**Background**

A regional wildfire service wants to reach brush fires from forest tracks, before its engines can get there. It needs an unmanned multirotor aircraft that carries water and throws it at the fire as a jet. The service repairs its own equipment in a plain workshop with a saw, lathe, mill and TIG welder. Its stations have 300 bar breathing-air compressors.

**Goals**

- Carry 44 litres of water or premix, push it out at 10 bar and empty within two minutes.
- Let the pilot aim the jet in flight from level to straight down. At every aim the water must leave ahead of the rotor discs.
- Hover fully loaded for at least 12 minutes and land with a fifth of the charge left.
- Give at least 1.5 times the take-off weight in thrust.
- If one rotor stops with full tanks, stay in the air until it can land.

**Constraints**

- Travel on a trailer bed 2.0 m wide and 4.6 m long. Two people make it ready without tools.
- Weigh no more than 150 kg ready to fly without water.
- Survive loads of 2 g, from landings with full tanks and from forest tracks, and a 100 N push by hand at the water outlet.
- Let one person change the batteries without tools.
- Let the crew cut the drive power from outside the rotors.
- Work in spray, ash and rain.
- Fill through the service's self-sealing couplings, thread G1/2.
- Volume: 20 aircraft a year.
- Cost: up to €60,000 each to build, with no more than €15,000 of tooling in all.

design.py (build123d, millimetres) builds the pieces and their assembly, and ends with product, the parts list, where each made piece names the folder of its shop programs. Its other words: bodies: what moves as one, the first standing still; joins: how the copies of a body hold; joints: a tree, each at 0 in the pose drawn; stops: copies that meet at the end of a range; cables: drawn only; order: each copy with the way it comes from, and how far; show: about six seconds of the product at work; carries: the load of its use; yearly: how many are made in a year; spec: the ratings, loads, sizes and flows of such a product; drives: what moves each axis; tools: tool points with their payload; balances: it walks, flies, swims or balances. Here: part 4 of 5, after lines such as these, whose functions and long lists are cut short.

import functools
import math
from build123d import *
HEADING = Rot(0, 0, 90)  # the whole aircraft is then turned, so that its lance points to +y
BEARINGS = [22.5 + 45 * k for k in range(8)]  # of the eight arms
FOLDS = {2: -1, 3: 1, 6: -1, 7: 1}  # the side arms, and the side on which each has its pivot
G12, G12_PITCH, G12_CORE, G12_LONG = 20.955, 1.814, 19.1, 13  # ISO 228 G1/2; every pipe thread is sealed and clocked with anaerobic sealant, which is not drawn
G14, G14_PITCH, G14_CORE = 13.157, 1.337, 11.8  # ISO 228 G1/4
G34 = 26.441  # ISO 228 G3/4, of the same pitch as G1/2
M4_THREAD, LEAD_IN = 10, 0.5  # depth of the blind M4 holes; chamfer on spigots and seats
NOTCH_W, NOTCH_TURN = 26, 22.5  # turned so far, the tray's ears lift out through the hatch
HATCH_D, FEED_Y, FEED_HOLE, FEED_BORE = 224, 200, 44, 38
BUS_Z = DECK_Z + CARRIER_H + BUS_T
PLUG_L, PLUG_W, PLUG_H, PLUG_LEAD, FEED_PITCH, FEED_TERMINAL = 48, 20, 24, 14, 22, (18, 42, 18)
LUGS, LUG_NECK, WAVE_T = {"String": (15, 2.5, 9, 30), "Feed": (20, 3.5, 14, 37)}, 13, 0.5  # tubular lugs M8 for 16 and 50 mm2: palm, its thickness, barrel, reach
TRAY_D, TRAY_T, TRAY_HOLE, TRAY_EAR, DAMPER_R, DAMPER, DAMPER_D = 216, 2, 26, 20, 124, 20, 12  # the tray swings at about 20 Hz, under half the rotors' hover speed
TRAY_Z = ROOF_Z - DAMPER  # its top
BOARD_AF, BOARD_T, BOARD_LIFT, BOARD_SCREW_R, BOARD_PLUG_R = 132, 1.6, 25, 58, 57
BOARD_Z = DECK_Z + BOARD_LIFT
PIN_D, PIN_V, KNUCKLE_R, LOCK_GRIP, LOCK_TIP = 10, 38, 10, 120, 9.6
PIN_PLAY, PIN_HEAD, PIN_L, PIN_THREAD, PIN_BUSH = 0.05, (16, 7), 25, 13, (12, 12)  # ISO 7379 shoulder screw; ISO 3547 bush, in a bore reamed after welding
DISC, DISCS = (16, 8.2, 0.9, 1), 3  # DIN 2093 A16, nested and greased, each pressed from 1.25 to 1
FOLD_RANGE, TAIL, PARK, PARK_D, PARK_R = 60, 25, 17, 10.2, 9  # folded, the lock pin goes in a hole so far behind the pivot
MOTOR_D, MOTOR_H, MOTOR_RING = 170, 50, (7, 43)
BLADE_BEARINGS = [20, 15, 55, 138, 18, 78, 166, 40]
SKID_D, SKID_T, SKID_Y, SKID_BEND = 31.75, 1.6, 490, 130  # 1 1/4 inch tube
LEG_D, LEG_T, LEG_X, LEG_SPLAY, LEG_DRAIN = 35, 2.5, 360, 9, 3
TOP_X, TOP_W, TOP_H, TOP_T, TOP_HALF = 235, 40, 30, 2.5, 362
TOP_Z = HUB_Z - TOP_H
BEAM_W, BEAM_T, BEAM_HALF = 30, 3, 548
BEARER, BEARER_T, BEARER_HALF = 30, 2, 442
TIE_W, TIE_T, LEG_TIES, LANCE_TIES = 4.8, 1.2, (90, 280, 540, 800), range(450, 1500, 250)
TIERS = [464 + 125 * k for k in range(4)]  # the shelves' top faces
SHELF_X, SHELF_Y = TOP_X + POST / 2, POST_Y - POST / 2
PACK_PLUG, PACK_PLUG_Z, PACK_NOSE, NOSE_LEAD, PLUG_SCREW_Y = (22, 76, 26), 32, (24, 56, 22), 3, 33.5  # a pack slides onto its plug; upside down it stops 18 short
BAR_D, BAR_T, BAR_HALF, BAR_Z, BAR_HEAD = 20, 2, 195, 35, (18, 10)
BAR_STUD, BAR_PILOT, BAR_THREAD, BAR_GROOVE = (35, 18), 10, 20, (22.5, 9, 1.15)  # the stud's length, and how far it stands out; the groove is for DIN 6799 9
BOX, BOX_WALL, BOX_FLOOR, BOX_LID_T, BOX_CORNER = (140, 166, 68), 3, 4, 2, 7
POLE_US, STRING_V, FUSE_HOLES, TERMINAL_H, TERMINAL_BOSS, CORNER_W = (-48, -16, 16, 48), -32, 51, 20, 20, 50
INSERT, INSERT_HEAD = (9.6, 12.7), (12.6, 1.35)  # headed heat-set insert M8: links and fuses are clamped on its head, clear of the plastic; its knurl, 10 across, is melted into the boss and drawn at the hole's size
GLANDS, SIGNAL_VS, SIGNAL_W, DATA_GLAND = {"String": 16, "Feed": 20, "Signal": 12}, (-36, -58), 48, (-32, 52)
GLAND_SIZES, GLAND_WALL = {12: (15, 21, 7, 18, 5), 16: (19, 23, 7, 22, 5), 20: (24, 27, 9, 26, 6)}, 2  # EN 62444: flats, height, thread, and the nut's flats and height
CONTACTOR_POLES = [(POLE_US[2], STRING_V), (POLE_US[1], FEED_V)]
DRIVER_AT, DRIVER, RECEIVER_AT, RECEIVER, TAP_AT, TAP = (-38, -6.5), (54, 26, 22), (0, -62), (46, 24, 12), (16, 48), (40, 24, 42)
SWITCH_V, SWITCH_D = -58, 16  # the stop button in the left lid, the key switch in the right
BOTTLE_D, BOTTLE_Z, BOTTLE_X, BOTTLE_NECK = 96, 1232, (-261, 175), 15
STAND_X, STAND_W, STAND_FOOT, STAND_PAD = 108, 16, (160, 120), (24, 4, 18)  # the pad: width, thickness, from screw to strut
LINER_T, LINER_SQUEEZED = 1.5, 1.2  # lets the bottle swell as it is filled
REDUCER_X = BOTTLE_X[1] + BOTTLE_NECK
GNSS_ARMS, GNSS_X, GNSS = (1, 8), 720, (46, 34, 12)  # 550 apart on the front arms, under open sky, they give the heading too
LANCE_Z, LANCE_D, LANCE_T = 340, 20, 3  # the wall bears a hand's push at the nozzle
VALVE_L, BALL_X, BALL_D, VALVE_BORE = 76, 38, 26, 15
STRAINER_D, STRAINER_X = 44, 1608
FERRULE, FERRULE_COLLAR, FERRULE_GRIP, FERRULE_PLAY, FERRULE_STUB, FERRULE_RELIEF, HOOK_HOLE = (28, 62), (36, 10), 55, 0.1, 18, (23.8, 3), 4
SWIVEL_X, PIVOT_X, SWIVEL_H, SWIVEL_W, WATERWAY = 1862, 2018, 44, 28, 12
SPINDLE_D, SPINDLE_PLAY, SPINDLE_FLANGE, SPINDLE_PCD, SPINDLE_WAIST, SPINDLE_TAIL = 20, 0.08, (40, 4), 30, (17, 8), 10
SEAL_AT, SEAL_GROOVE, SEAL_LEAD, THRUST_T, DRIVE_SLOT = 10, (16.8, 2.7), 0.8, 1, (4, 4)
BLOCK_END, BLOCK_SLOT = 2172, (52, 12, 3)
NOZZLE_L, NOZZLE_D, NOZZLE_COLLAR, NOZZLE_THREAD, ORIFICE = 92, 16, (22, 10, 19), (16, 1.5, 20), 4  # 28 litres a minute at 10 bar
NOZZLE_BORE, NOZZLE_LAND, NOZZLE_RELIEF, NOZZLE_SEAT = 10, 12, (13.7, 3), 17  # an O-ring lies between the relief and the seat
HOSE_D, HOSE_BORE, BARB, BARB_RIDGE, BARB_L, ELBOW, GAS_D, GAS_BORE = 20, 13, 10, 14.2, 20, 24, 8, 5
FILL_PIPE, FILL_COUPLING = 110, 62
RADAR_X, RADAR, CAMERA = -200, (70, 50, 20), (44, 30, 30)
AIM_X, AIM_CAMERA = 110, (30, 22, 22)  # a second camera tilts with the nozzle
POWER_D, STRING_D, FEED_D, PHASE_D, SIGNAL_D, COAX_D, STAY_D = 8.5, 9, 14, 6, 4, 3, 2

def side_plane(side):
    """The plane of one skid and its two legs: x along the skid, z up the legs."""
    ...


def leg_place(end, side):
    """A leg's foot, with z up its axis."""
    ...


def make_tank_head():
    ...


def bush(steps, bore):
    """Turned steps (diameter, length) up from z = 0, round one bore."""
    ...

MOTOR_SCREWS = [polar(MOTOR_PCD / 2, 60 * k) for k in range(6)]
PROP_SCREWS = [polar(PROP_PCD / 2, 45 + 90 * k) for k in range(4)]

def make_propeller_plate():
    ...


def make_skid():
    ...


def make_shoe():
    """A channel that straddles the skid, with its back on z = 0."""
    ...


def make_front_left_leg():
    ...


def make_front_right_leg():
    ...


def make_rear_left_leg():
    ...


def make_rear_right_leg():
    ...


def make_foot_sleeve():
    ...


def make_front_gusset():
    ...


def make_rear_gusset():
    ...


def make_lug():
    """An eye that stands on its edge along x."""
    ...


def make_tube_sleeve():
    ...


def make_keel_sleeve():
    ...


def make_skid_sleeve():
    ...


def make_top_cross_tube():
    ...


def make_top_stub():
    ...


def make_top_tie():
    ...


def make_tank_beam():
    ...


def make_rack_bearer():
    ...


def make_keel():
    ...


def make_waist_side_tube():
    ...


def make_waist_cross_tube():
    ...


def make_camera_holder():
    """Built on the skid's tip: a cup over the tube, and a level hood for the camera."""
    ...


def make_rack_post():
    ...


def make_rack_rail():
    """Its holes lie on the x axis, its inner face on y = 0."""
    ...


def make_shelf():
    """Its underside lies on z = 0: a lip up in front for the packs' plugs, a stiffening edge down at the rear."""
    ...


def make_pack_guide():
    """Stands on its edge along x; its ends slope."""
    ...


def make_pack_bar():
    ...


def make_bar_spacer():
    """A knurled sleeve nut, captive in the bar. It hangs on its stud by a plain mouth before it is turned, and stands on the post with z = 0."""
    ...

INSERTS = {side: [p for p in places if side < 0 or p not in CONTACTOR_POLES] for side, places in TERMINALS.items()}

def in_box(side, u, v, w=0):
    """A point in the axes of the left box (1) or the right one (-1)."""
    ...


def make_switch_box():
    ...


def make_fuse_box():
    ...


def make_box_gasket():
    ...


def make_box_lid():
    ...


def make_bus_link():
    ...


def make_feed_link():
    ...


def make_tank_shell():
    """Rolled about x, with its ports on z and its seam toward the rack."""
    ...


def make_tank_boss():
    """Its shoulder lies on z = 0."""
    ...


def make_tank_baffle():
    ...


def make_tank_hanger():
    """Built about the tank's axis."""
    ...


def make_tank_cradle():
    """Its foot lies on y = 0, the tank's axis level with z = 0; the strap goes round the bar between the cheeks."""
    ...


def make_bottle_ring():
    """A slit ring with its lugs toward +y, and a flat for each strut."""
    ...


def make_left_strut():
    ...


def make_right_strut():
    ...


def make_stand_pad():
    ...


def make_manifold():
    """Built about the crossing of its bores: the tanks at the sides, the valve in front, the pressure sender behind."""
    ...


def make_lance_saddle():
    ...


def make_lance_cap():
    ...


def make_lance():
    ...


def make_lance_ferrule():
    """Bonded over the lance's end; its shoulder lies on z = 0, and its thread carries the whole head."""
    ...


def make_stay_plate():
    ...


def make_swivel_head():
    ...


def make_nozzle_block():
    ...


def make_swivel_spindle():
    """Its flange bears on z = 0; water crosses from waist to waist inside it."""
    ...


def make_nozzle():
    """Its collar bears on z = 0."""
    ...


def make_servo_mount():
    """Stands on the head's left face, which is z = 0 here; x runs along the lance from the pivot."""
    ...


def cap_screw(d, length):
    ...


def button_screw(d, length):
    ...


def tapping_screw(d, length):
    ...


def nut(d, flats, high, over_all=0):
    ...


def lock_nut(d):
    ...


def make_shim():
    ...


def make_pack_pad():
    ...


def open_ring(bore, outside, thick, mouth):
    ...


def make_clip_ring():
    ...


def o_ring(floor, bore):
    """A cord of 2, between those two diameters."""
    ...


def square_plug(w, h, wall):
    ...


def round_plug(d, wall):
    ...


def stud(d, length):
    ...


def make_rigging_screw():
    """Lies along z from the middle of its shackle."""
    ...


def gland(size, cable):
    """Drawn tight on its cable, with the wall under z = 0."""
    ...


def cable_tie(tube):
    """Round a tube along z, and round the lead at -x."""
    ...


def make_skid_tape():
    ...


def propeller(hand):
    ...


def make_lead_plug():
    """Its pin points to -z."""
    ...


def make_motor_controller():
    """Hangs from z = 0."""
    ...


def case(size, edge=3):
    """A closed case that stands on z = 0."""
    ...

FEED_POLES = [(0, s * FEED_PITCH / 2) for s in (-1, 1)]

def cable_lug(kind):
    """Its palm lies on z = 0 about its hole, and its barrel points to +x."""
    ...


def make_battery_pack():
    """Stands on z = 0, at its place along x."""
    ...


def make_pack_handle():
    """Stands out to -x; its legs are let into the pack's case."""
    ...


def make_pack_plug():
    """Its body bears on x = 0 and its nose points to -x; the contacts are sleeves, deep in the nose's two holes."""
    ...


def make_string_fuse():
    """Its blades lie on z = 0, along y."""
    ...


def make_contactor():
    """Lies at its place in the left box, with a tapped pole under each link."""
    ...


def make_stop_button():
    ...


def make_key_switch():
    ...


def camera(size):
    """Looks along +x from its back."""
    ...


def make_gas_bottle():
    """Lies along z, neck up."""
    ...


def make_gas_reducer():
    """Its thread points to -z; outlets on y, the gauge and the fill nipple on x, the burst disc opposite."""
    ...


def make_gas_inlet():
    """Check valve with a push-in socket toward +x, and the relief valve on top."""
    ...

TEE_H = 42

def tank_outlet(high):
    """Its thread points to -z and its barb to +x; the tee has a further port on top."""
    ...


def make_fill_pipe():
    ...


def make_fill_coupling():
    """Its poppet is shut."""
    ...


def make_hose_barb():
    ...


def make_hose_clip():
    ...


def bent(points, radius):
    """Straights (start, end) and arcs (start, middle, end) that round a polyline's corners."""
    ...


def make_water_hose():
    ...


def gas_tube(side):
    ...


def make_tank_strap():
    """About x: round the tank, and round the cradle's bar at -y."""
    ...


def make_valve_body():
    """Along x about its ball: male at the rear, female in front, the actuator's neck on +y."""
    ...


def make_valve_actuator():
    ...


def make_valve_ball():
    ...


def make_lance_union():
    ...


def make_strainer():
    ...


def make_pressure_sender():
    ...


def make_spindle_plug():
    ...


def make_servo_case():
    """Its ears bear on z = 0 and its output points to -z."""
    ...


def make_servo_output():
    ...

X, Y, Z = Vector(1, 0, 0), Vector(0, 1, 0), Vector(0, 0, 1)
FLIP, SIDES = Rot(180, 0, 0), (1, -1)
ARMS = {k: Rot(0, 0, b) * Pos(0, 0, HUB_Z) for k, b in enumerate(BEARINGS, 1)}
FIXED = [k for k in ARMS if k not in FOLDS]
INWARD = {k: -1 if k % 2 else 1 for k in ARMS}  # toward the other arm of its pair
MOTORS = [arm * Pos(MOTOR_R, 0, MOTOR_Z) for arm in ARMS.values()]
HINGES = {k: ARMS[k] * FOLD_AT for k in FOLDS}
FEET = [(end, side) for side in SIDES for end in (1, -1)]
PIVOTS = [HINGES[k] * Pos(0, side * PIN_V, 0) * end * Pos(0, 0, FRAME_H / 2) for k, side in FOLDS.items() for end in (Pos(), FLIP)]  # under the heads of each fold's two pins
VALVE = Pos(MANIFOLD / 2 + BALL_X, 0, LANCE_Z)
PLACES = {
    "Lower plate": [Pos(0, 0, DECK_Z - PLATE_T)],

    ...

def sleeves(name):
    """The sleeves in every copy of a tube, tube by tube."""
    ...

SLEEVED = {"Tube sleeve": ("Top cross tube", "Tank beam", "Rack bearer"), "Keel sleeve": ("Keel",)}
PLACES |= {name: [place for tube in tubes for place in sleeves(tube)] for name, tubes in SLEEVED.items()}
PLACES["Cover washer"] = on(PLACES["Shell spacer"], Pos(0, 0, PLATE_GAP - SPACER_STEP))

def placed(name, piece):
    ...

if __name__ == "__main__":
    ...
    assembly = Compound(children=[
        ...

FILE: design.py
        *placed("Propeller CW", propeller(-1)),  # Propeller CW
        *placed("Propeller plate", make_propeller_plate()),  # Propeller plate
        *placed("Propeller screw", cap_screw(6, 45)),  # Propeller screw
        *placed("Motor controller", make_motor_controller()),  # Motor controller
        *placed("Controller screw", cap_screw(4, 20)),  # Controller screw
        *placed("Lead plug", make_lead_plug()),  # Lead plug
        *placed("Top cross tube", make_top_cross_tube()),  # Top cross tube
        *placed("Tank beam", make_tank_beam()),  # Tank beam
        *placed("Top stub", make_top_stub()),  # Top stub
        *placed("Top tie", make_top_tie()),  # Top tie
        *placed("Front left leg", make_front_left_leg()),  # Front left leg
        *placed("Front right leg", make_front_right_leg()),  # Front right leg
        *placed("Rear left leg", make_rear_left_leg()),  # Rear left leg
        *placed("Rear right leg", make_rear_right_leg()),  # Rear right leg
        *placed("Waist side tube", make_waist_side_tube()),  # Waist side tube
        *placed("Waist cross tube", make_waist_cross_tube()),  # Waist cross tube
        *placed("Rack bearer", make_rack_bearer()),  # Rack bearer
        *placed("Keel", make_keel()),  # Keel
        *placed("Tube sleeve", make_tube_sleeve()),  # Tube sleeve
        *placed("Keel sleeve", make_keel_sleeve()),  # Keel sleeve
        *placed("Front shoe", make_shoe()),  # Front shoe
        *placed("Rear shoe", make_shoe()),  # Rear shoe
        *placed("Foot sleeve", make_foot_sleeve()),  # Foot sleeve
        *placed("Front gusset", make_front_gusset()),  # Front gusset
        *placed("Rear gusset", make_rear_gusset()),  # Rear gusset

        *placed("Lug", make_lug()),  # Lug
        *placed("Skid", make_skid()),  # Skid
        *placed("Skid sleeve", make_skid_sleeve()),  # Skid sleeve
        *placed("Leg tie", cable_tie(LEG_D)),  # Leg tie
        *placed("Skid tape", make_skid_tape()),  # Skid tape
        *placed("Lance tie", cable_tie(LANCE_D)),  # Lance tie
        *placed("Skid plug", round_plug(SKID_D, SKID_T)),  # Skid plug
        *placed("Foot bolt", cap_screw(6, 50)),  # Foot bolt
        *placed("Foot nut", lock_nut(6)),  # Foot nut
        *placed("Camera holder", make_camera_holder()),  # Camera holder
        *placed("Holder bolt", cap_screw(4, 45)),  # Holder bolt
        *placed("Holder nut", lock_nut(4)),  # Holder nut
        *placed("Skid camera", camera(CAMERA)),  # Skid camera
        *placed("Aim camera", camera(AIM_CAMERA)),  # Aim camera
        *placed("Bearer plug", square_plug(BEARER, BEARER, BEARER_T)),  # Bearer plug
        *placed("Cross tube plug", square_plug(TOP_W, TOP_H, TOP_T)),  # Cross tube plug
        *placed("Beam plug", square_plug(BEAM_W, TOP_H, BEAM_T)),  # Beam plug
        *placed("Rack post", make_rack_post()),  # Rack post
        *placed("Rack shim", make_shim()),  # Rack shim
        *placed("Pack pad", make_pack_pad()),  # Pack pad
        *placed("Rack rail", make_rack_rail()),  # Rack rail
        *placed("Shelf", make_shelf()),  # Shelf
        *placed("Pack guide", make_pack_guide()),  # Pack guide
        *placed("Rack bolt", cap_screw(8, 45)),  # Rack bolt
        *placed("Battery pack", make_battery_pack()),  # Battery pack
        *placed("Pack handle", make_pack_handle()),  # Pack handle
        *placed("Pack plug", make_pack_plug()),  # Pack plug
        *placed("Plug screw", button_screw(4, 10)),  # Plug screw
        *placed("Pack bar", make_pack_bar()),  # Pack bar
        *placed("Bar plug", round_plug(BAR_D, BAR_T)),  # Bar plug
        *placed("Bar spacer", make_bar_spacer()),  # Bar spacer
        *placed("Bar clip", open_ring(BAR_GROOVE[1], 18.5, 1.1, 7.6)),  # Bar clip
        *placed("Bar screw", stud(6, BAR_STUD[0])),  # Bar screw
        *placed("Switch box", make_switch_box()),  # Switch box
        *placed("Fuse box", make_fuse_box()),  # Fuse box
        *placed("Box screw", cap_screw(5, 10)),  # Box screw
        *placed("Box insert", bush([INSERT, INSERT_HEAD], 8)),  # Box insert
        *placed("String fuse", make_string_fuse()),  # String fuse
        *placed("Tap fuse", case(TAP, 2)),  # Tap fuse
        *placed("Contactor", make_contactor()),  # Contactor
        *placed("Contactor driver", case(DRIVER, 2)),  # Contactor driver
        *placed("Stop receiver", case(RECEIVER, 2)),  # Stop receiver
        *placed("Switchgear screw", tapping_screw(4.2, 13)),  # Switchgear screw
        *placed("Bus link", make_bus_link()),  # Bus link
        *placed("Feed link", make_feed_link()),  # Feed link
        *placed("String lug", cable_lug("String")),  # String lug
        *placed("Feed lug", cable_lug("Feed")),  # Feed lug
        *placed("Link screw", cap_screw(8, 20)),  # Link screw
        *placed("Link washer", bush([(16, WAVE_T)], 8.4)),  # Link washer
        *placed("String gland", gland(16, STRING_D)),  # String gland
        *placed("Feed gland", gland(20, FEED_D)),  # Feed gland
        *placed("Signal gland", gland(12, SIGNAL_D)),  # Signal gland
        *placed("String gland nut", nut(16, *GLAND_SIZES[16][3:])),  # String gland nut
        *placed("Feed gland nut", nut(20, *GLAND_SIZES[20][3:])),  # Feed gland nut
        *placed("Signal gland nut", nut(12, *GLAND_SIZES[12][3:])),  # Signal gland nut
        *placed("Box gasket", make_box_gasket()),  # Box gasket
        *placed("Box lid", make_box_lid()),  # Box lid
        *placed("Lid screw", tapping_screw(4.2, 13)),  # Lid screw
        *placed("Stop button", make_stop_button()),  # Stop button
        *placed("Key switch", make_key_switch()),  # Key switch
        *placed("Switch nut", nut(SWITCH_D, 19, 4)),  # Switch nut
        *placed("Tank shell", make_tank_shell()),  # Tank shell
        *placed("Tank head", make_tank_head()),  # Tank head
        *placed("Tank baffle", make_tank_baffle()),  # Tank baffle
        *placed("Tank boss", make_tank_boss()),  # Tank boss
        *placed("Tank hanger", make_tank_hanger()),  # Tank hanger
        *placed("Hanger shim", make_shim()),  # Hanger shim
        *placed("Hanger bolt", cap_screw(8, 45)),  # Hanger bolt
        *placed("Hanger nut", lock_nut(8)),  # Hanger nut
        *placed("Tank cradle", make_tank_cradle()),  # Tank cradle
        *placed("Cradle screw", cap_screw(5, 12)),  # Cradle screw
        *placed("Tank strap", make_tank_strap()),  # Tank strap
        *placed("Gas inlet", make_gas_inlet()),  # Gas inlet
        *placed("Outlet elbow", tank_outlet(ELBOW + 2)),  # Outlet elbow
        *placed("Outlet tee", tank_outlet(TEE_H)),  # Outlet tee
        *placed("Fill pipe", make_fill_pipe()),  # Fill pipe
        *placed("Fill coupling", make_fill_coupling()),  # Fill coupling
        *placed("Water hose", make_water_hose()),  # Water hose
        *placed("Hose clip", make_hose_clip()),  # Hose clip
        *placed("Gas bottle", make_gas_bottle()),  # Gas bottle
        *placed("Gas reducer", make_gas_reducer()),  # Gas reducer
        *placed("Left gas tube", gas_tube(1)),  # Left gas tube
        *placed("Right gas tube", gas_tube(-1)),  # Right gas tube
        *placed("Bottle ring", make_bottle_ring()),  # Bottle ring
        *placed("Bottle liner", bush([(BOTTLE_D + 2 * LINER_T, STAND_W)], BOTTLE_D)),  # Bottle liner
        *placed("Left strut", make_left_strut()),  # Left strut
        *placed("Right strut", make_right_strut()),  # Right strut
        *placed("Stand pad", make_stand_pad()),  # Stand pad
        *placed("Stand screw", cap_screw(6, 22)),  # Stand screw
        *placed("Stand bolt", cap_screw(5, 30)),  # Stand bolt
        *placed("Stand nut", lock_nut(5)),  # Stand nut
        *placed("Manifold", make_manifold()),  # Manifold
        *placed("Manifold screw", cap_screw(6, 35)),  # Manifold screw
        *placed("Hose barb", make_hose_barb()),  # Hose barb
        *placed("Pressure sender", make_pressure_sender()),  # Pressure sender
        *placed("Valve body", make_valve_body()),  # Valve body
        *placed("Valve actuator", make_valve_actuator()),  # Valve actuator
        *placed("Valve ball", make_valve_ball()),  # Valve ball
        *placed("Lance union", make_lance_union()),  # Lance union
        *placed("Lance", make_lance()),  # Lance
        *placed("Lance ferrule", make_lance_ferrule()),  # Lance ferrule
        *placed("Lance saddle", make_lance_saddle()),  # Lance saddle
        *placed("Lance cap", make_lance_cap()),  # Lance cap
        *placed("Clamp bolt", cap_screw(6, 90)),  # Clamp bolt
        *placed("Clamp nut", lock_nut(6)),  # Clamp nut
        *placed("Height radar", case(RADAR)),  # Height radar
        *placed("Stay plate", make_stay_plate()),  # Stay plate
        *placed("Rigging screw", make_rigging_screw()),  # Rigging screw
        *placed("Strainer", make_strainer()),  # Strainer
        *placed("Swivel head", make_swivel_head()),  # Swivel head
        *placed("Nozzle block", make_nozzle_block()),  # Nozzle block
        *placed("Nozzle", make_nozzle()),  # Nozzle
        *placed("Swivel spindle", make_swivel_spindle()),  # Swivel spindle
        *placed("Spindle plug", make_spindle_plug()),  # Spindle plug
        *placed("Flange screw", cap_screw(4, 12)),  # Flange screw
        *placed("O-ring", o_ring(SEAL_GROOVE[0], SPINDLE_D)),  # O-ring
        *placed("Nozzle seal", o_ring(NOZZLE_RELIEF[0], NOZZLE_SEAT)),  # Nozzle seal
        *placed("Thrust washer", bush([(30, THRUST_T)], SPINDLE_D + 0.2)),  # Thrust washer
        *placed("Spindle clip", make_clip_ring()),  # Spindle clip
        *placed("Servo mount", make_servo_mount()),  # Servo mount
        *placed("Mount screw", cap_screw(4, 14)),  # Mount screw
        *placed("Servo case", make_servo_case()),  # Servo case
        *placed("Servo output", make_servo_output()),  # Servo output
        *placed("Servo screw", tapping_screw(3.5, 9.5)),  # Servo screw
    ])

# ---- The product

AL, SHEET_AL = "aluminium 6061-T6", "aluminium 5052-H32"
RED, YELLOW, SILVER, BLACK, BARE = "#d21f26 paint", "#e6b00e paint", "#b4b9bb paint", "black anodised", "aluminium"
MADE = {
    "Lower plate": (AL, BLACK),
    "Upper plate": (AL, BLACK),
    "Upper shell": ("ASA", RED),
    "Lower shell": ("ASA", RED),
    "Hub pillar": (AL, BARE),
    "Shell spacer": (AL, BARE),
    "Hub sleeve": (AL, BARE),
    "Bus carrier": ("PA12", "grey plastic"),
    "Plus ring": ("copper", RED),  # tinned, then insulated with epoxy powder but for the solder lands
    "Minus ring": ("copper", "black paint"),
    "Payload board": ("FR4", "green"),
    "Avionics tray": (AL, BLACK),
    "Root socket": (AL, RED),
    "Arm left": (SHEET_AL, RED),
    "Arm right": (SHEET_AL, RED),
    "Arm root left": (SHEET_AL, RED),
    "Arm root right": (SHEET_AL, RED),
    "Outer arm left": (SHEET_AL, RED),
    "Outer arm right": (SHEET_AL, RED),
    "Root hinge": (AL, BARE),
    "Outer hinge": (AL, BARE),
    "Cable saddle": ("PA12", RED),
    "Tie stud": (AL, BARE),
    "Motor bracket": (AL, RED),
    "Motor spacer": (AL, BLACK),
    "Propeller adapter": (AL, BARE),
    "Propeller plate": (AL, BLACK),
    "Top cross tube": (AL, RED),
    "Tank beam": (AL, RED),
    "Top stub": (AL, RED),
    "Top tie": (AL, RED),
    "Front left leg": (AL, RED),
    "Front right leg": (AL, RED),
    "Rear left leg": (AL, RED),
    "Rear right leg": (AL, RED),
    "Waist side tube": (AL, RED),
    "Waist cross tube": (AL, RED),
    "Rack bearer": (AL, RED),
    "Keel": (AL, RED),
    "Tube sleeve": (AL, RED),
    "Keel sleeve": (AL, RED),
    "Front shoe": (AL, RED),
    "Front gusset": (AL, RED),
    "Lug": (AL, RED),
    "Rear shoe": (AL, SILVER),
    "Foot sleeve": (AL, SILVER),
    "Rear gusset": (AL, SILVER),
    "Skid": (AL, SILVER),
    "Skid sleeve": (AL, BARE),
    "Camera holder": ("PA12", "grey plastic"),
    "Rack post": (AL, BARE),
    "Rack rail": (AL, BARE),
    "Shelf": (SHEET_AL, BARE),
    "Pack guide": (SHEET_AL, BARE),
    "Pack bar": (AL, BARE),
    "Bar spacer": (AL, "#55585c anodised"),
    "Switch box": ("PA12", "#a9adaf plastic"),
    "Fuse box": ("PA12", "#a9adaf plastic"),
    "Bus link": ("copper", "tin"),
    "Feed link": ("copper", "tin"),
    "Box gasket": ("foam", "black foam"),
    "Box lid": (SHEET_AL, SILVER),
    "Tank shell": (SHEET_AL, YELLOW),
    "Tank head": (SHEET_AL, YELLOW),
    "Tank baffle": (SHEET_AL, BARE),
    "Tank boss": (AL, YELLOW),
    "Tank hanger": (SHEET_AL, YELLOW),
    "Tank cradle": ("PA12", "black plastic"),
    "Bottle ring": (AL, RED),
    "Left strut": (AL, RED),
    "Right strut": (AL, RED),
    "Stand pad": (AL, RED),
    "Manifold": (AL, BLACK),
    "Lance": (AL, BLACK),
    "Lance ferrule": (AL, BLACK),
    "Lance saddle": (AL, BLACK),
    "Lance cap": (AL, BLACK),
    "Stay plate": (SHEET_AL, BARE),
    "Swivel head": (AL, "#b4b9bb anodised"),
    "Nozzle block": (AL, "#b4b9bb anodised"),
    "Nozzle": ("stainless steel 303", "dark grey steel"),
    "Swivel spindle": ("stainless steel 303", "stainless steel"),
    "Servo mount": ("PA12", "grey plastic"),
}
# Screws in metal have threadlocker, the pack bars' studs a nylon patch, and those through a box's floor sealant; none of it is drawn
STANDARD = {
    "Lower socket screw": "ISO7380 M8x16",
    "Upper socket screw": "ISO7380 M8x16",
    "Hub bolt": "ISO4762 M8x55",
    "Carrier screw": "TAPPING 4.2x13",
    "Ring screw": "TAPPING 4.2x13",
    "Board screw": "ISO4762 M3x10",
    "Tray screw": "ISO7380 M4x8",
    "Damper screw": "ISO7380 M4x8",
    "Motor screw": "ISO4762 M6x40",
    "Propeller screw": "ISO4762 M6x45",
    "Controller screw": "ISO4762 M4x20",
    "Foot bolt": "ISO4762 M6x50",
    "Foot nut": "ISO7040 M6",
    "Rack bolt": "ISO4762 M8x45",
    "Bar screw": "ROD M6x35",
    "Bar clip": "DIN6799 9",
    "Plug screw": "ISO7380 M4x10",
    "Holder bolt": "ISO4762 M4x45",
    "Holder nut": "ISO10511 M4",
    "Box screw": "ISO4762 M5x10",
    "Switchgear screw": "TAPPING 4.2x13",
    "Link screw": "ISO4762 M8x20",
    "Terminal screw": "ISO4762 M8x16",
    "Lid screw": "TAPPING 4.2x13",
    "Hanger bolt": "ISO4762 M8x45",
    "Hanger nut": "ISO7040 M8",
    "Cradle screw": "ISO4762 M5x12",
    "Stand screw": "ISO4762 M6x22",
    "Stand bolt": "ISO4762 M5x30",
    "Stand nut": "ISO7040 M5",
    "Manifold screw": "ISO4762 M6x35",
    "Clamp bolt": "ISO4762 M6x90",
    "Clamp nut": "ISO7040 M6",
    "Flange screw": "ISO4762 M4x12",
    "Mount screw": "ISO4762 M4x14",
    "Servo screw": "TAPPING 3.5x9.5",
    "Clinch nut": "CLINCH M6",
    "Aerial nut": "ISO4035 M8",
    "Pivot nut": "ISO7040 M8",
    "Link washer": "DIN137 M8",
    "Terminal washer": "DIN137 M8",
    "Spindle plug": "ISO4026 M12x12",  # set in pipe sealant
    "O-ring": "ORING 16x2",
    "Nozzle seal": "ORING 13x2",
}


def thread(d, pitch, start, end, male=False):
    point = lambda p: [0, 0, p] if isinstance(p, (int, float)) else list(p)
    return {"male": male, "d": d, "pitch": pitch, "from": point(start), "to": point(end)}


def g12(start, end, male=False):
    return thread(G12, G12_PITCH, start, end, male)


def unit(name, material, finish, grams, *threads, **more):
    return {"bought": name, "material": material, "finish": finish, "grams": grams, **({"threads": list(threads)} if threads else {}), **more}


MOTOR = "brushless outrunner motor 15222, 55 KV, 100 V, 5.5 kW continuous, 12 kW peak, IP45, with winding thermistor"
BALL_VALVE = "motorised ball valve G1/2, stainless, PTFE seats, 16 bar, geared actuator 12 V 5 W 5 N m, shuts on power loss"
TILT_SERVO = "waterproof servo, standard case, 12 V, 6 N m, with a steel bar horn"
PACK = "lithium battery pack 6S 22.2 V 30 Ah 10C, high-energy cells, 2.7 kg, cased, with handle, blind-mate inlet, protection, CAN cell monitor and thermistor"
G12_MALE = g12(0, -G12_LONG, True)
UNITS = {
    "Motor carrier": unit(MOTOR, "aluminium 7075", "black anodised", 400, *(thread(6, 1, (x, y, 0), (x, y, 12)) for x, y in MOTOR_SCREWS)),
    "Motor stator": unit(MOTOR, "copper on silicon steel", "copper", 1150),
    "Motor bearing": unit(MOTOR, "bearing steel", "steel", 39),
    "Motor bell": unit(MOTOR, "aluminium and steel", "#9a9d9f anodised", 640, *(thread(6, 1, (x, y, MOTOR_H), (x, y, MOTOR_H - 12)) for x, y in PROP_SCREWS)),
    "Motor magnets": unit(MOTOR, "neodymium", "nickel", 280),
    "Propeller CCW": unit("carbon propeller 40 x 16 inch, anticlockwise", "carbon epoxy", "#1d1d22 plastic", 250),
    "Propeller CW": unit("carbon propeller 40 x 16 inch, clockwise", "carbon epoxy", "#1d1d22 plastic", 250),
    "Motor controller": unit("potted speed controller 120 V, 160 A continuous, with opto-isolated PWM input, telemetry and a protected 12 V output for a light", "aluminium", "black anodised", 520),
    "Lead plug": unit("sealed single-pole latching power plug, 8 mm contact, 150 A", "PA6 and brass", "black plastic", 12),
    "Rotor fuse": unit("in-line fuse 125 A 150 V DC, slow, in a sealed holder", "PBT and copper", "black plastic", 55),
    "Position light": unit("LED position light 12 V 3 W, self-adhesive", "PC", "black plastic", 40),
    "Arm grommet": unit("rubber grommet for a 30 mm hole, 30 x 25, 1.5 mm panel", "rubber EPDM", "black rubber", 3),
    "Feed grommet": unit("rubber grommet for a 44 mm hole, 44 x 38, 3 mm panel", "rubber EPDM", "black rubber", 6),
    "Lock pin": unit("ball lock pin 10 x 120, round handle, stainless, 43 kN double shear", "stainless steel 304", "stainless steel", 88),
    "Pivot pin": unit("shoulder screw ISO 7379 10 x 25, M8, stainless", "stainless steel 304", "stainless steel", 30, thread(8, 1.25, -PIN_L, -PIN_L - PIN_THREAD, True)),
    "Pivot spring": unit("disc spring DIN 2093 A, 16 x 8.2 x 0.9, 1010 N", "spring steel", "blackened spring steel", 1.05),
    "Friction washer": unit("friction washer 10.2 x 20 x 1", "phenolic laminate", "black plastic", 0.3),
    **{f"{where} bush": unit("wrapped plain bush ISO 3547 10 x 12 x 12, PTFE lined", "stainless steel 304", "stainless steel", 3) for where in ("Root", "Outer")},
    "Seam seal": unit("self-adhesive rubber sealing strip 16 x 2", "rubber EPDM", "black rubber", 7),
    "Collar seal": unit("self-adhesive closed-cell foam strip 10 x 4", "foam", "black foam", 2),
    "Cover washer": unit("rubber washer 16 x 24 x 1.5", "rubber EPDM", "black rubber", 0.4),
    "Bus plug": unit("keyed two-pole power plug and solder socket, 8 mm contacts, 150 A", "PA6 and brass", "#e6a00e plastic", 40),
    "Feed terminal": unit("two-way solder terminal block M8, 2 x 300 A continuous, 2 x 600 A for a minute", "copper", "tin", 95, *(thread(8, 1.25, (x, y, FEED_TERMINAL[2]), (x, y, FEED_TERMINAL[2] - 15)) for x, y in FEED_POLES)),  # the rubber boot over its lugs is not drawn
    "String lug": unit("tubular crimp lug 16 mm2 M8", "copper", "tin", 10),
    "Feed lug": unit("tubular crimp lug 50 mm2 M8", "copper", "tin", 26),
    "Box insert": unit("headed, knurled heat-set insert M8 x 12.7, head 12.6 x 1.35, for a hole of 9.6", "brass", "brass", 4, thread(8, 1.25, INSERT[1] + INSERT_HEAD[1], 0)),
    "Board standoff": unit("brass spacer M3 x 25, hexagonal, tapped through", "brass", "brass", 4, thread(3, 0.5, 0, BOARD_LIFT)),
    "Tray damper": unit("silicone gel buffer mount 12 x 20 M4, two tapped holes, 2 N/mm", "silicone on steel inserts", "black rubber", 5, thread(4, 0.7, 0, 7), thread(4, 0.7, DAMPER, DAMPER - 7)),
    "Flight controller": unit("flight controller 12 V 3 W, three inertial units, barometer, two GNSS receivers with heading, eight PWM outputs, two CAN ports", "aluminium", "black anodised", 75),
    "Radio": unit("command and video radio 12 V 6 W, two aerials", "aluminium", "black anodised", 70),
    "Converter": unit("isolated DC converter 60 to 120 V in, 12 V 100 W out, short-circuit proof", "aluminium", "black anodised", 95),
    "GNSS aerial": unit("dual-band GNSS patch aerial, self-adhesive", "ASA", "#d21f26 plastic", 30),
    "Leg aerial": unit("on-metal strip aerial 868 MHz, self-adhesive", "ASA", "#d8cfb4 plastic", 10),
    "Whip aerial": unit("whip aerial 868 MHz, bulkhead mount", "stainless steel 304", "grey plastic", 20, thread(8, 1.25, 0, -8, True)),
    "Height radar": unit("radar altimeter 12 V 2 W, serial, self-adhesive", "PC", "black plastic", 90),
    "Skid camera": unit("thermal and colour camera 12 V 3 W", "aluminium", "black anodised", 60),
    "Aim camera": unit("waterproof miniature camera 12 V 1 W, self-adhesive", "aluminium", "black anodised", 25),
    "Rigging screw": unit("closed rigging screw M4 with shackle and swage end, for 2 mm wire rope", "stainless steel 316", "stainless steel", 28),
    "Skid plug": unit("ribbed plug for tube 31.75 x 1.6", "HDPE", "#b4b9bb plastic", 5),
    "Bar plug": unit("ribbed plug for tube 20 x 2", "HDPE", "#b4b9bb plastic", 2),
    "Bearer plug": unit("square tube insert 30 x 30, wall 2", "HDPE", "black plastic", 5),
    "Cross tube plug": unit("oblong tube insert 40 x 30, wall 2.5", "HDPE", "#d21f26 plastic", 6),
    "Beam plug": unit("square tube insert 30 x 30, wall 3", "HDPE", "#d21f26 plastic", 5),
    "Battery pack": unit(PACK, "lithium cells in PC", "#17181a plastic", 2700),
    "Pack handle": unit(PACK, "PA6", "#d9bf55 plastic", 10),
    "Pack plug": unit("touch-proof blind-mate panel plug, two floating 8 mm anti-spark sleeves 250 A and four data contacts", "PA6 and brass", "black plastic", 55, *(thread(4, 0.7, (0, s * PLUG_SCREW_Y, 0), (M4_THREAD, s * PLUG_SCREW_Y, 0)) for s in SIDES)),
    "String fuse": unit("bolt-down fuse 175 A 125 V DC, slow, M8 at 51 centres", "PBT and copper", "black plastic", 20),
    "Tap fuse": unit("twin fuse holder with two 3 A 125 V DC fuses, self-adhesive", "PBT and copper", "black plastic", 25),
    "Contactor": unit("sealed latching DC contactor 200 V, 500 A continuous, 1000 A for a minute, pulse coils 12 V, auxiliary contact", "PBT and copper", "#d8d8d0 plastic", 450,
                      *(thread(8, 1.25, in_box(1, *pole, TERMINAL_H), in_box(1, *pole, TERMINAL_H - 13)) for pole in CONTACTOR_POLES)),
    "Contactor driver": unit("latching contactor driver 12 V 1 W, CAN, with precharge resistor, trip capacitor and fused tap", "PC", "black plastic", 50),
    "Stop receiver": unit("radio stop receiver 433 MHz, 12 V 1 W, coded, with its own aerial", "PC", "black plastic", 20),
    "Stop button": unit("emergency stop switch 16 mm, 30 mm head, twist release, 1 NO and 1 NC", "PA6", "red plastic", 22, thread(16, 1, 0, -14, True)),
    "Key switch": unit("panel key switch 16 mm, 2 poles, 2 positions, maintained, 125 V DC 3 A, IP65", "PA6", "black plastic", 25, thread(16, 1, 0, -14, True)),
    **{f"{kind} gland": unit(f"cable gland M{size} x 1.5, nylon, IP68", "PA6", "light grey plastic", grams, thread(size, 1.5, 0, -GLAND_SIZES[size][2], True)) for (kind, size), grams in zip(GLANDS.items(), (6.4, 11, 4))},
    **{f"{kind} gland nut": unit(f"locknut M{size} x 1.5, nylon", "PA6", "light grey plastic", grams, thread(size, 1.5, 0, GLAND_SIZES[size][4])) for (kind, size), grams in zip(GLANDS.items(), (1.3, 2, 1))},
    **{f"{where} tie": unit("weatherproof cable tie 4.8 wide, nylon, pulled tight and cropped", "PA6", "black plastic", 1) for where in ("Leg", "Lance")},
    "Skid tape": unit("weatherproof adhesive tape 19 x 0.25", "PVC", "black plastic", 0.7),
    **{f"{where} shim": unit("shim ring 8 x 14 x 1, stainless, DIN 988", "stainless steel 304", "stainless steel", 0.8) for where in ("Rack", "Hanger")},
    "Pack pad": unit("self-adhesive closed-cell foam strip 9 x 6", "foam", "black foam", 3),
    "Bottle liner": unit("self-adhesive rubber strip 16 x 1.5", "rubber EPDM", "black rubber", 9),
    "Switch nut": unit("panel nut M16 x 1", "PA6", "black plastic", 1, thread(16, 1, 0, 4)),
    "Tank strap": unit("rubber tension strap 64 mm with buckle", "rubber EPDM", "#141414 rubber", 360),
    "Gas bottle": unit("wrapped aluminium air bottle 2.2 L, 300 bar, M18 x 1.5", "aluminium and carbon", YELLOW, 1700, thread(18, 1.5, REDUCER_X, BOTTLE_X[1] - 6)),
    "Gas reducer": unit("bottle valve with 300 bar fill nipple, burst disc, reducer to 10 bar, gauge, vent and two 8 mm push-in outlets", "aluminium", "#55585c anodised", 285, thread(18, 1.5, 0, -18, True)),
    "Gas inlet": unit("gas inlet G1/2 with check valve, 12 bar relief valve with a venting ring, and 8 mm push-in socket", "brass", "nickel", 130, G12_MALE),
    "Left gas tube": unit("polyurethane air hose 8 x 5, 16 bar", "TPU", "black rubber", 32, tube=GAS_D),
    "Right gas tube": unit("polyurethane air hose 8 x 5, 16 bar", "TPU", "black rubber", 32, tube=GAS_D),
    "Outlet elbow": unit("hose elbow G1/2, hose 13 mm, 16 bar", "stainless steel 316", "stainless steel", 130, G12_MALE),
    "Outlet tee": unit("hose tee G1/2 male and female, hose 13 mm, 16 bar", "stainless steel 316", "stainless steel", 170, G12_MALE, g12(TEE_H, TEE_H - G12_LONG - 1)),
    "Fill pipe": unit("barrel nipple G1/2 x 136", "stainless steel 316", "stainless steel", 185, G12_MALE, g12(FILL_PIPE, FILL_PIPE + G12_LONG, True)),
    "Fill coupling": unit("self-sealing fill coupling G1/2", "brass", "brass", 120, g12(0, G12_LONG + 1)),
    "Water hose": unit("reinforced EPDM hose 13 x 20, 20 bar", "rubber EPDM", "#8d9aa0 rubber", 120, tube=HOSE_D),
    "Hose clip": unit("worm-drive hose clip 16 to 25, stainless", "stainless steel 304", "stainless steel", 12),
    "Hose barb": unit("hose tail G1/2, hose 13 mm, 16 bar", "stainless steel 316", "stainless steel", 65, G12_MALE),
    "Pressure sender": unit("pressure sender G1/4, 16 bar, 12 V", "stainless steel 304", "stainless steel", 60, thread(G14, G14_PITCH, 0, -11, True)),
    "Valve body": unit(BALL_VALVE, "stainless steel 316", "stainless steel", 300, g12((-BALL_X, 0, 0), (-BALL_X - G12_LONG, 0, 0), True), g12((VALVE_L - BALL_X, 0, 0), (VALVE_L - BALL_X - G12_LONG - 1, 0, 0))),
    "Valve actuator": unit(BALL_VALVE, "PA6", "black plastic", 240),
    "Valve ball": unit(BALL_VALVE, "stainless steel 316", "stainless steel", 70),
    "Lance union": unit("compression union G1/2 to 20 mm tube", "aluminium", "aluminium", 50, G12_MALE),
    "Strainer": unit("in-line strainer, G3/4 female to G1/2 male, 50 mesh, 16 bar", "aluminium", "black anodised", 380, thread(G34, G12_PITCH, 0, 16), g12(SWIVEL_X - STRAINER_X, SWIVEL_X - STRAINER_X + G12_LONG, True)),
    "Thrust washer": unit("PTFE thrust washer 20.2 x 30 x 1", "PTFE", "white plastic", 1),
    "Spindle clip": unit("shaft circlip DIN 471 20 x 1.2, groove 19 x 1.3", "spring steel", "blackened spring steel", 1.308),
    "Servo case": unit(TILT_SERVO, "aluminium", "black anodised", 78),
    "Servo output": unit(TILT_SERVO, "steel", "steel", 6),
}
PIECES = {name: {"folder": "shoe" if name.endswith("shoe") else name.lower().replace(" ", "_"), "material": material, "finish": finish} for name, (material, finish) in MADE.items()}
PIECES |= {name: {"bought": size, **({"material": "rubber EPDM"} if size.startswith("ORING") else {"finish": "stainless steel"})} for name, size in STANDARD.items()} | UNITS
PIECES["Lance ferrule"]["threads"] = [thread(G34, G12_PITCH, FERRULE_RELIEF[1], FERRULE_STUB, True)]
PIECES["Nozzle"]["threads"] = [thread(*NOZZLE_THREAD[:2], -NOZZLE_RELIEF[1], -NOZZLE_THREAD[2], True)]
PIECES["Nozzle block"]["threads"] = [thread(*NOZZLE_THREAD[:2], (BLOCK_END - PIVOT_X, 0, 0), (BLOCK_END - PIVOT_X - NOZZLE_THREAD[2] - 2, 0, 0))]


def of(name, *numbers):
    """The names of a piece's copies: those numbered, or all."""
    return [f"{name}-{k}" for k in numbers or range(1, len(PLACES[name]) + 1)]


def share(name, k, sets=8):
    """The copies of a piece that belong to the k-th of so many like sets."""
    count = len(PLACES[name]) // sets
    return of(name)[(k - 1) * count : k * count]


def xyz(v, digits=3):
    return [round(c, digits) for c in (HEADING * Pos(Vector(v))).position]


def axis_of(place, local=Z):
    return (place * Pos(local)).position - place.position


FOLD_NO = {k: n for n, k in enumerate(FOLDS, 1)}
MOTOR_FIXED, MOTOR_TURNING = ("Motor carrier", "Motor stator", "Motor bearing"), ("Motor bell", "Motor magnets")
ARM_FITTINGS = ("Motor bracket", "Motor spacer", "Motor screw", *MOTOR_FIXED, "Motor controller", "Controller screw", "Lead plug", "Position light", "Cable saddle")


def tip_body(k):
    return f"outer arm {k}" if k in FOLDS else "frame"


def propeller_copy(k):
    return f"Propeller {'CCW' if k % 2 else 'CW'}-{(k + 1) // 2}"


def skins(k):
    """The pairs of half shells of arm k, from the hub out."""
    kinds, n = (("Arm root", "Outer arm"), FOLD_NO[k]) if k in FOLDS else (("Arm",), FIXED.index(k) + 1)
    return [(f"{kind} left-{n}", f"{kind} right-{n}") for kind in kinds]


def bulkheads(k):
    """What closes the inner and the outer end of each pair."""
    socket, bracket = f"Root socket-{k}", f"Motor bracket-{k}"
    return [(socket, f"Root hinge-{FOLD_NO[k]}"), (f"Outer hinge-{FOLD_NO[k]}", bracket)] if k in FOLDS else [(socket, bracket)]


BODIES = {"frame": ["Lower plate-1"]}
for k, n in FOLD_NO.items():
    BODIES[tip_body(k)] = [*skins(k)[1], f"Outer hinge-{n}", *share("Outer bush", n, 4), *(copy for name in ARM_FITTINGS for copy in share(name, k))]
    BODIES[f"lock pin {k}"] = of("Lock pin", n)
for k in ARMS:
    BODIES[f"rotor {k}"] = [propeller_copy(k), *(copy for name in (*MOTOR_TURNING, "Propeller adapter", "Propeller plate", "Propeller screw") for copy in share(name, k))]
BODIES["valve ball"] = of("Valve ball")
BODIES["nozzle"] = [copy for name in ("Nozzle block", "Nozzle", "Nozzle seal", "Swivel spindle", "Spindle plug", "Flange screw", "O-ring", "Spindle clip", "Servo output", "Aim camera") for copy in of(name)]

JOINTS, LOCK_OUT = [], LOCK_GRIP + LOCK_TIP + 2
for k, n in FOLD_NO.items():
    up = axis_of(HINGES[k])
    parked = {f"rotor {j}": (BEARINGS[j - 1] - BLADE_BEARINGS[j - 1]) % 180 for j in (k, (k + FOLDS[k] - 1) % 8 + 1)}  # blades along their arms
    JOINTS += [{"name": f"lock {k}", "type": "slide", "on": "frame", "moves": f"lock pin {k}", "at": xyz(PLACES["Lock pin"][n - 1].position), "axis": xyz(up, 6), "range": [0, LOCK_OUT], "comes_out": True},
               {"name": f"fold {k}", "type": "hinge", "on": "frame", "moves": tip_body(k), "at": xyz(PIVOTS[2 * n - 2].position), "axis": xyz(up * FOLDS[k], 6), "range": [0, FOLD_RANGE],
                "after": {f"lock {k}": LOCK_OUT, **parked}, "holds_by": [f"Friction washer-{n}", f"Outer hinge-{n}"]}]  # the lock pin holds it at either end
JOINTS += [{"name": f"rotor {k}", "type": "hinge", "on": tip_body(k), "moves": f"rotor {k}", "at": xyz(MOTORS[k - 1].position), "axis": [0, 0, 1]} for k in ARMS]
JOINTS += [{"name": "valve", "type": "hinge", "on": "frame", "moves": "valve ball", "at": xyz(VALVE.position), "axis": xyz(Y), "range": [0, 90]},  # 0 is open
           {"name": "nozzle tilt", "type": "hinge", "on": "frame", "moves": "nozzle", "at": xyz((PIVOT_X, 0, LANCE_Z)), "axis": xyz(Y), "range": [-10, 90]}]

LEGS = {(end, side): f"{'Front' if end > 0 else 'Rear'} {'left' if side > 0 else 'right'} leg-1" for end, side in FEET}
NO = {1: 1, -1: 2}  # the copy on the front or left, and on the rear or right
CORNER = {(1, 1): 1, (-1, 1): 2, (-1, -1): 3, (1, -1): 4}
BOX_NAMES = {1: "Switch box-1", -1: "Fuse box-1"}
BOX_INSERTS = {1: of("Box insert")[: len(INSERTS[1])], -1: of("Box insert")[len(INSERTS[1]) :]}


def joined(how, ones, others):
    return [[a, b, how] for a in ones for b in others]


def paired(how, ones, others):
    return [[a, b, how] for a, b in zip(ones, others)]


# All welds are TIG; those on the arms and the tanks are dressed flush. The tanks' seams are radiographed, and each tank is proved with water at 16 bar.
# "glue" is epoxy at saddles, sleeves and the lance's ferrule, and adhesive tape at lights, radar, cameras, aerials, avionics, fuse holders, seals, pads and liners
JOINS = []
for k in ARMS:
    for halves, ends in zip(skins(k), bulkheads(k)):
        JOINS += [[*halves, "weld"], *joined("weld", halves, ends)]
    JOINS += joined("glue", share("Cable saddle", k), skins(k)[-1][:1]) + [[f"Position light-{k}", skins(k)[-1][INWARD[k] < 0], "glue"], [f"Arm grommet-{k}", skins(k)[0][0], "snap"]]
JOINS += [[f"Tie stud-{n}", skins(k)[0][INWARD[k] > 0], "weld"] for n, k in enumerate(FIXED, 1)]
JOINS += [[f"Collar seal-{k}", skins(k)[0][0], "glue"] for k in ARMS] + joined("glue", of("Seam seal"), of("Lower shell"))
JOINS += [[f"GNSS aerial-{n}", skins(k)[0][0], "glue"] for n, k in enumerate(GNSS_ARMS, 1)] + [["Leg aerial-1", LEGS[-1, 1], "glue"], ["Aim camera-1", "Nozzle block-1", "glue"]]
JOINS += [join for k in ARMS for join in joined("press", share("Lead plug", k), of("Motor controller", k))] + joined("glue", of("Rotor fuse"), of("Lower plate"))
for n in FOLD_NO.values():
    JOINS += joined("press", share("Root bush", n, 4), of("Root hinge", n)) + joined("press", share("Outer bush", n, 4), of("Outer hinge", n))
for n, shelf in enumerate(of("Shelf"), 1):
    JOINS += joined("weld", share("Pack guide", n, 4), [shelf])
for (end, side), leg_copy in LEGS.items():
    e, s, stub = NO[end], NO[side], of("Top stub", CORNER[end, side])
    JOINS += joined("weld", [leg_copy], [f"Top cross tube-{e}", f"Waist cross tube-{e}", f"Waist side tube-{s}"]) + joined("weld", stub, [f"Top cross tube-{e}", f"Tank beam-{e}"])
    JOINS += [[f"Top tie-{s}", f"Tank beam-{e}", "weld"], [f"Rack bearer-{e}", f"Waist side tube-{s}", "weld"]]
    JOINS += joined("weld", of("Rack post", CORNER[end, side]), share("Rack rail", s, 2))
for side, s in NO.items():
    JOINS += joined("weld", [LEGS[1, side]], [f"Front shoe-{s}", f"Front gusset-{s}", f"Lug-{s}"]) + [[f"Front gusset-{s}", f"Front shoe-{s}", "weld"]]
    JOINS += joined("weld", [f"Foot sleeve-{s}"], [f"Rear shoe-{s}", f"Rear gusset-{s}"]) + [[f"Rear gusset-{s}", f"Rear shoe-{s}", "weld"]]
    JOINS += [[strut_copy, end, "weld"] for strut_copy, pad in zip((f"Left strut-{s}", f"Right strut-{s}"), share("Stand pad", s, 2)) for end in (pad, f"Bottle ring-{s}")]
    JOINS += paired("weld", of("Shelf"), share("Rack rail", s, 2))
    JOINS += joined("weld", of("Tank shell", s), [copy for name in ("Tank baffle", "Tank boss", "Tank head") for copy in share(name, s, 2)]) + paired("weld", share("Tank hanger", s, 2), share("Tank head", s, 2))
    JOINS += joined("press", BOX_INSERTS[side], [BOX_NAMES[side]])
    JOINS += joined("tie", share("Tank strap", s, 2), of("Tank shell", s)) + paired("tie", share("Tank strap", s, 2), share("Tank cradle", s, 2))
    JOINS += joined("clamp", of("Water hose", s), share("Hose clip", s, 2)) + joined("press", of("Water hose", s), [f"Hose barb-{s}", "Outlet elbow-1" if side > 0 else "Outlet tee-1"])
    JOINS += joined("press", ["Left gas tube-1" if side > 0 else "Right gas tube-1"], ["Gas reducer-1", f"Gas inlet-{s}"])
    JOINS += [joint for plug, tube in (("Bearer plug", "Rack bearer"), ("Cross tube plug", "Top cross tube"), ("Beam plug", "Tank beam")) for joint in joined("press", share(plug, s, 2), of(tube, s))]
for name, tubes in SLEEVED.items():
    JOINS += paired("weld", of(name), [copy for tube in tubes for copy in of(tube) for _ in range(len(sleeves(tube)) // len(PLACES[tube]))])
JOINS += joined("weld", of("Keel"), of("Waist cross tube")) + [["Lug-3", "Top cross tube-1", "weld"]]
JOINS += paired("press", of("Skid plug") + of("Bar plug"), of("Skid", 1, 1, 2) + of("Pack bar", 1, 1, 2, 2, 3, 3, 4, 4)) + [["Skid camera-1", "Camera holder-1", "glue"], ["Height radar-1", "Keel-1", "glue"]]
JOINS += joined("press", of("Clinch nut"), of("Upper plate")) + joined("snap", of("Feed grommet"), of("Lower plate"))
JOINS += joined("solder", of("Bus plug"), ["Plus ring-1", "Minus ring-1"]) + paired("solder", of("Feed terminal"), ["Plus ring-1", "Minus ring-1"])
JOINS += joined("glue", ["Flight controller-1", "Radio-1", *of("Converter")], of("Avionics tray"))  # the converters' tape conducts their heat to the tray
JOINS += paired("press", of("Pack plug"), of("Battery pack")) + paired("clamp", of("Bottle ring"), of("Bottle liner")) + joined("glue", of("Bottle liner"), of("Gas bottle")) + joined("crimp", of("Lance union"), of("Lance"))
JOINS += joined("glue", ["Contactor driver-1", "Stop receiver-1"], of("Switch box")) + [["Tap fuse-1", "Fuse box-1", "glue"], ["Lance ferrule-1", "Lance-1", "glue"]]
JOINS += paired("glue", of("Skid sleeve"), of("Skid", 1, 1, 1, 1, 2, 2, 2, 2)) + paired("glue", of("Pack pad"), of("Shelf"))
JOINS += paired("tie", of("Leg tie"), [LEGS[1, -1]] * len(LEG_TIES) + [LEGS[-1, 1]] * len(LEG_TIES)) + joined("tie", of("Lance tie"), of("Lance")) + joined("glue", of("Skid tape"), of("Skid", 2))
JOINS += [["Spindle clip-1", "Swivel spindle-1", "snap"], *paired("linked", of("Rigging screw"), ["Lug-3", *of("Front gusset")])]


def put(copies, way=Z, travel=60):
    return {"put": [copies] if isinstance(copies, str) else list(copies), "from": xyz(Vector(way).normalized(), 5), "travel": travel}


def first(*copies):
    return {"put": list(copies)}


def driven(copies, travel=60, local=Z):
    """Steps for copies that each come in along their own axis."""
    ways = {}
    for copy in copies:
        name, number = copy.rsplit("-", 1)
        ways.setdefault(tuple(round(c, 5) + 0.0 for c in axis_of(PLACES[name][int(number) - 1], local)), []).append(copy)
    return [put(some, way, travel) for way, some in ways.items()]


def group(name, *steps):
    return {"group": name, "steps": list(steps)}


def laid(copies, how):
    return {"put": list(copies), "in_place": how}


def on_side(name, side):
    return [copy for copy, place in zip(of(name), PLACES[name]) if side * place.position.Y > 0]


def glands(side, part):
    return [copy for kind in GLANDS for copy in on_side(f"{kind} {part}", side)]


ORDER = []
for k in ARMS:
    across = axis_of(ARMS[k], -Y)
    for name, (left, right), ends in zip((f"arm {k}", f"outer arm {k}"), skins(k), bulkheads(k)):
        stud = driven(of("Tie stud", FIXED.index(k) + 1)) if k in FIXED else []
        bushes = driven(share("Root bush" if name == f"arm {k}" else "Outer bush", FOLD_NO[k], 4), 15) if k in FOLDS else []
        ORDER.append(group(name, first(left), put(ends, across, 120), put(right, across, 120), *stud, *bushes))

ORDER += [
    group("bus rings", first("Plus ring-1", "Minus ring-1"), put(of("Bus plug") + of("Feed terminal"))),
    group("tray", first("Avionics tray-1"), put(["Flight controller-1", "Radio-1", *of("Converter"), *of("Tray damper")]), *driven(of("Tray screw"))),
    group("roof", first("Upper plate-1"), *driven(of("Clinch nut"))),
    group("hub", first("Lower plate-1"), put(of("Feed grommet")), put(["Bus carrier-1", *of("Board standoff")]), *driven(of("Carrier screw") + of("Board screw", 1, 2, 3, 4)), put("@bus rings"), *driven(of("Ring screw")),
          put(of("Feed lug", 5, 6, 7, 8) + of("Rotor fuse")), put(of("Terminal washer")), *driven(of("Terminal screw")), put("Payload board-1"), *driven(of("Board screw", 5, 6, 7, 8))),
    group("top frame", first(*of("Top tie")), put("Tank beam-1", X), put("Tank beam-2", -X), put(of("Top stub")), put("Top cross tube-1", X), put("Top cross tube-2", -X), put("Lug-3", X)),
]
for side, s in NO.items():
    down = axis_of(side_plane(side), -Z)
    ORDER += [group(f"side frame {s}", first(f"Waist side tube-{s}"), put(LEGS[1, side], X), put(LEGS[-1, side], -X), put(f"Front shoe-{s}", down), put(f"Front gusset-{s}", X), put(f"Lug-{s}", -side * Y)),
              group(f"rear foot {s}", first(f"Rear shoe-{s}"), put(f"Foot sleeve-{s}", -down), put(f"Rear gusset-{s}", X)),
              group(f"tank {s}", first(f"Tank shell-{s}"), put(f"Tank baffle-{s}", X, 200), *driven(share("Tank boss", s, 2)), *driven(share("Tank head", s, 2), 120, -Z), put(share("Tank hanger", s, 2))),
              group(f"stand {s}", first(*share("Stand pad", s, 2)), put([f"Left strut-{s}", f"Right strut-{s}"]), put(f"Bottle ring-{s}")),
              group(f"skid {s}", first(f"Skid-{s}"), *driven(share("Skid sleeve", s, 2))),
              group(f"box {s}", first(BOX_NAMES[side]), *driven(BOX_INSERTS[side], 20), *driven(glands(side, "gland"), 10),
                    *({"put": step["put"], "path": [[14 * c for c in step["from"]], xyz(side * BOX[2] * Y)]} for step in driven(glands(side, "gland nut")))),
              group(f"lid {s}", first(f"Box lid-{s}"), *driven(of("Stop button" if side > 0 else "Key switch")), *driven(of("Switch nut", s))),
              group(f"ladder {s}", first(*share("Rack rail", s, 2)), put(of("Rack post", CORNER[1, side]), X), put(of("Rack post", CORNER[-1, side]), -X))]
ORDER += [
    *(group(f"shelf {n}", first(shelf), put(share("Pack guide", n, 4))) for n, shelf in enumerate(of("Shelf"), 1)),
    group("rack", first("@ladder 1"), *(put(f"@shelf {n}", -Y) for n in (1, 2, 3, 4)), put("@ladder 2", -Y), put(of("Pack pad"), Z, 60), put(of("Pack plug"), X), *driven(of("Plug screw"), 20), *driven(of("Bar screw"))),
    *(group(f"bar {n}", first(bar), *driven(share("Bar spacer", n, 4)), *driven(share("Bar clip", n, 4), 20, -X), *driven(share("Bar plug", n, 4), 20)) for n, bar in enumerate(of("Pack bar"), 1)),
    group("discharge", first("Manifold-1"), put(["Valve body-1", "Valve actuator-1", "Valve ball-1"], X), *driven(of("Hose barb") + of("Pressure sender")), put("Lance union-1", X), put("Lance-1", X)),
    group("jet", first("Nozzle-1"), laid(of("Nozzle seal"), "opened")),
    group("spindle", first("Swivel spindle-1"), *driven(of("Spindle plug")), laid(of("O-ring"), "opened"), put("Nozzle block-1", Y, 100), *driven(of("Flange screw")), put("@jet", X), put("Thrust washer-1", Y)),
    group("lance head", first("Swivel head-1"), put("@spindle", -Y, 100), put("Thrust washer-2", Y), put("Spindle clip-1", Y), put("Servo mount-1", Y), *driven(of("Mount screw")), put(["Servo case-1", "Servo output-1"], Y),
          *driven(of("Servo screw")), put("Strainer-1", -X), put("Stay plate-1", -X), put("Lance ferrule-1", -X), put("Aim camera-1", Y)),
    group("cover", first("Upper shell-1"), put("Whip aerial-1"), *driven(of("Aerial nut"))),
    group("bottle", first("Gas bottle-1"), laid(of("Bottle liner"), "wound"), put("@stand 1", X, 120), put("@stand 2", -X, 170), *driven(of("Stand bolt")), *driven(of("Stand nut")), put("Gas reducer-1", X)),
    first("Keel-1"), put("Waist cross tube-1", X), put("Waist cross tube-2", -X), put("@side frame 1", Y), put("@side frame 2", -Y), put(of("Rack bearer")), put("@top frame"),
    *driven(of("Tube sleeve") + of("Keel sleeve"), 40), *driven(of("Bearer plug") + of("Cross tube plug") + of("Beam plug")),
    *(step for side, s in NO.items() for step in (put(f"@rear foot {s}", axis_of(leg_place(-1, side), -Z), 90), put(f"@skid {s}", axis_of(side_plane(side), -Z)))),
    *driven(of("Foot bolt")), *driven(of("Foot nut")), *driven(of("Skid plug") + of("Camera holder")), *driven(of("Holder bolt")), *driven(of("Holder nut")), *driven(of("Skid camera"), 80, X),
    put(of("Lance saddle"), -Z), put("@discharge", -Z), *driven(of("Manifold screw")), put(of("Lance cap"), -Z), *driven(of("Clamp bolt"), 100), *driven(of("Clamp nut"), 20), put("Height radar-1", -Z), put("@lance head", X),
    put("Lower shell-1"), laid(of("Seam seal"), "wound"), put(of("Cover washer", 1, 2, 3, 4)), put(of("Shell spacer", 1, 2, 3, 4) + of("Hub sleeve")), put("@hub", Z, 150), put(of("Hub pillar"), Z, 120), *driven(of("Hub bolt")[:4], 80),
    put("@roof", Z, 120), *(put(f"@arm {k}", axis_of(ARMS[k], X), 120) for k in ARMS), laid(of("Collar seal"), "wound"), *driven(of("Hub bolt")[4:], 80), *driven(of("Lower socket screw")), *driven(of("Upper socket screw")),
    {**put("@tray"), "turn": {"at": [0, 0, TRAY_Z], "axis": [0, 0, 1], "angle": NOTCH_TURN}}, *driven(of("Damper screw")),
    put("@rack", -X, 600), put(of("Rack shim"), -X, 40), *driven(of("Rack bolt")),
    put("@box 1", Y, 90), put("@box 2", -Y, 90), *driven(of("Box screw"), 90), *driven(of("String fuse") + ["Tap fuse-1", "Contactor-1", "Contactor driver-1", "Stop receiver-1"], 90), *driven(of("Switchgear screw"), 90),
    *driven(of("Bus link") + of("Feed link")), *driven(of("String lug") + of("Feed lug", 1, 2, 3, 4)),
    *driven(of("Link washer")), *driven(of("Link screw")), *driven(of("Box gasket")), put("@lid 1", Y), put("@lid 2", -Y), *driven(of("Lid screw")), *driven(of("Tank cradle"), 60, Y), *driven(of("Cradle screw")),
    *(put(f"@tank {s}", side * Y, 250) for side, s in NO.items()), put(of("Hanger shim"), -Z, 25), *driven(of("Hanger bolt")), *driven(of("Hanger nut"), 20), laid(of("Tank strap"), "wound"),
    *driven(of("Gas inlet") + of("Outlet elbow") + of("Outlet tee"), 30), *driven(of("Fill pipe"), 30), *driven(of("Fill coupling"), 30), laid(of("Water hose"), "threaded"),
    *({"put": share("Hose clip", s, 2), "along": f"Water hose-{s}"} for s in NO.values()),
    put(of("Shell spacer", 5, 6, 7, 8)), put(of("Cover washer", 5, 6, 7, 8)), put("@cover", Z, 100), put("@bottle"), *driven(of("Stand screw")), laid(["Left gas tube-1", "Right gas tube-1"], "threaded"),
    *(put(f"@outer arm {k}", axis_of(HINGES[k], X)) for k in FOLDS), *(put(share("Friction washer", n, 4), axis_of(HINGES[k], X), 40) for k, n in FOLD_NO.items()), *driven(of("Pivot pin") + of("Lock pin"), 135),
    *(step for k in range(DISCS) for step in driven(of("Pivot spring")[k::DISCS], 14)), *driven(of("Pivot nut"), 14), *driven(of("GNSS aerial")), *driven(of("Leg aerial"), 30, X),
    *driven(of("Arm grommet") + of("Cable saddle"), 30, -Z), *driven(of("Position light")), put(of("Motor spacer")),
    *(put([copy for name in MOTOR_FIXED + MOTOR_TURNING for copy in share(name, k)]) for k in ARMS), *driven(of("Motor screw")), put(of("Motor controller"), -Z), *driven(of("Controller screw")), *driven(of("Lead plug"), 10),
    laid(of("Leg tie") + of("Lance tie") + of("Skid tape"), "tied"), laid(of("Rigging screw"), "threaded"),
    *(put(pack, -X, 560) for pack in zip(of("Battery pack"), of("Pack handle"))), *(put(f"@bar {n}", -X) for n in (1, 2, 3, 4)),
    put(of("Propeller adapter")), put(of("Propeller CCW") + of("Propeller CW")), put(of("Propeller plate")), *driven(of("Propeller screw")),
]


def cable(d, finish, points, place=Pos(), outer=None, radius=None):
    """A lead along a polyline with rounded corners; outer: (body, x beyond which it lies on that body)."""
    legs = bent(points, radius or 3.3 * d)
    stops = [(p, (leg[1] - leg[0]).normalized()) for leg in legs if len(leg) == 2 for p in (leg if (leg[1] - leg[0]).length > 3 else leg[:1])]
    return {"d": d, "finish": finish, "through": [[outer[0] if outer and p.X > outer[1] else "frame", xyz((place * Pos(p)).position), xyz(axis_of(place, way))] for p, way in stops]}


def shifted(path, gap):
    """A path in x and z, moved gap to its right."""
    p = [Vector(x, z) for x, z in path]
    normals = [Vector(b.Y - a.Y, a.X - b.X).normalized() for a, b in zip(p, p[1:])]
    return [tuple(q + (m + n) * gap / (1 + m.dot(n)))[:2] for q, m, n in zip(p, [normals[0], *normals], [*normals, normals[-1]])]


RED_LEAD, BLACK_LEAD = "#b3171d rubber", "black rubber"
PAD_Z, OVER_Z, TRAY_LEAD_Z, DROP_Z = BOARD_Z + BOARD_T, BUS_Z + PLUG_H + 13, TRAY_Z + 9, TOP_Z - 25
SIGNAL_XS, SIGNAL_Y, SIGNAL_PLUG_Y, SUPPLY_PLUG = (-10, -5, 0, 5, 10), FEED_Y + 12, 42, (34, 12)
CONTROLLER_PLUG = (36, 6)
LEAD_V, DATA_PIN, PLUG_FACE, DRIVER_TOP = 4.4, (30, 8), SHELF_X + PACK_PLUG[0], BOX_FLOOR + DRIVER[2]
LOOP_X, DROP_Y, RACK_FOOT = PLUG_FACE + 30, SIGNAL_Y + 16, TIERS[0] - 5
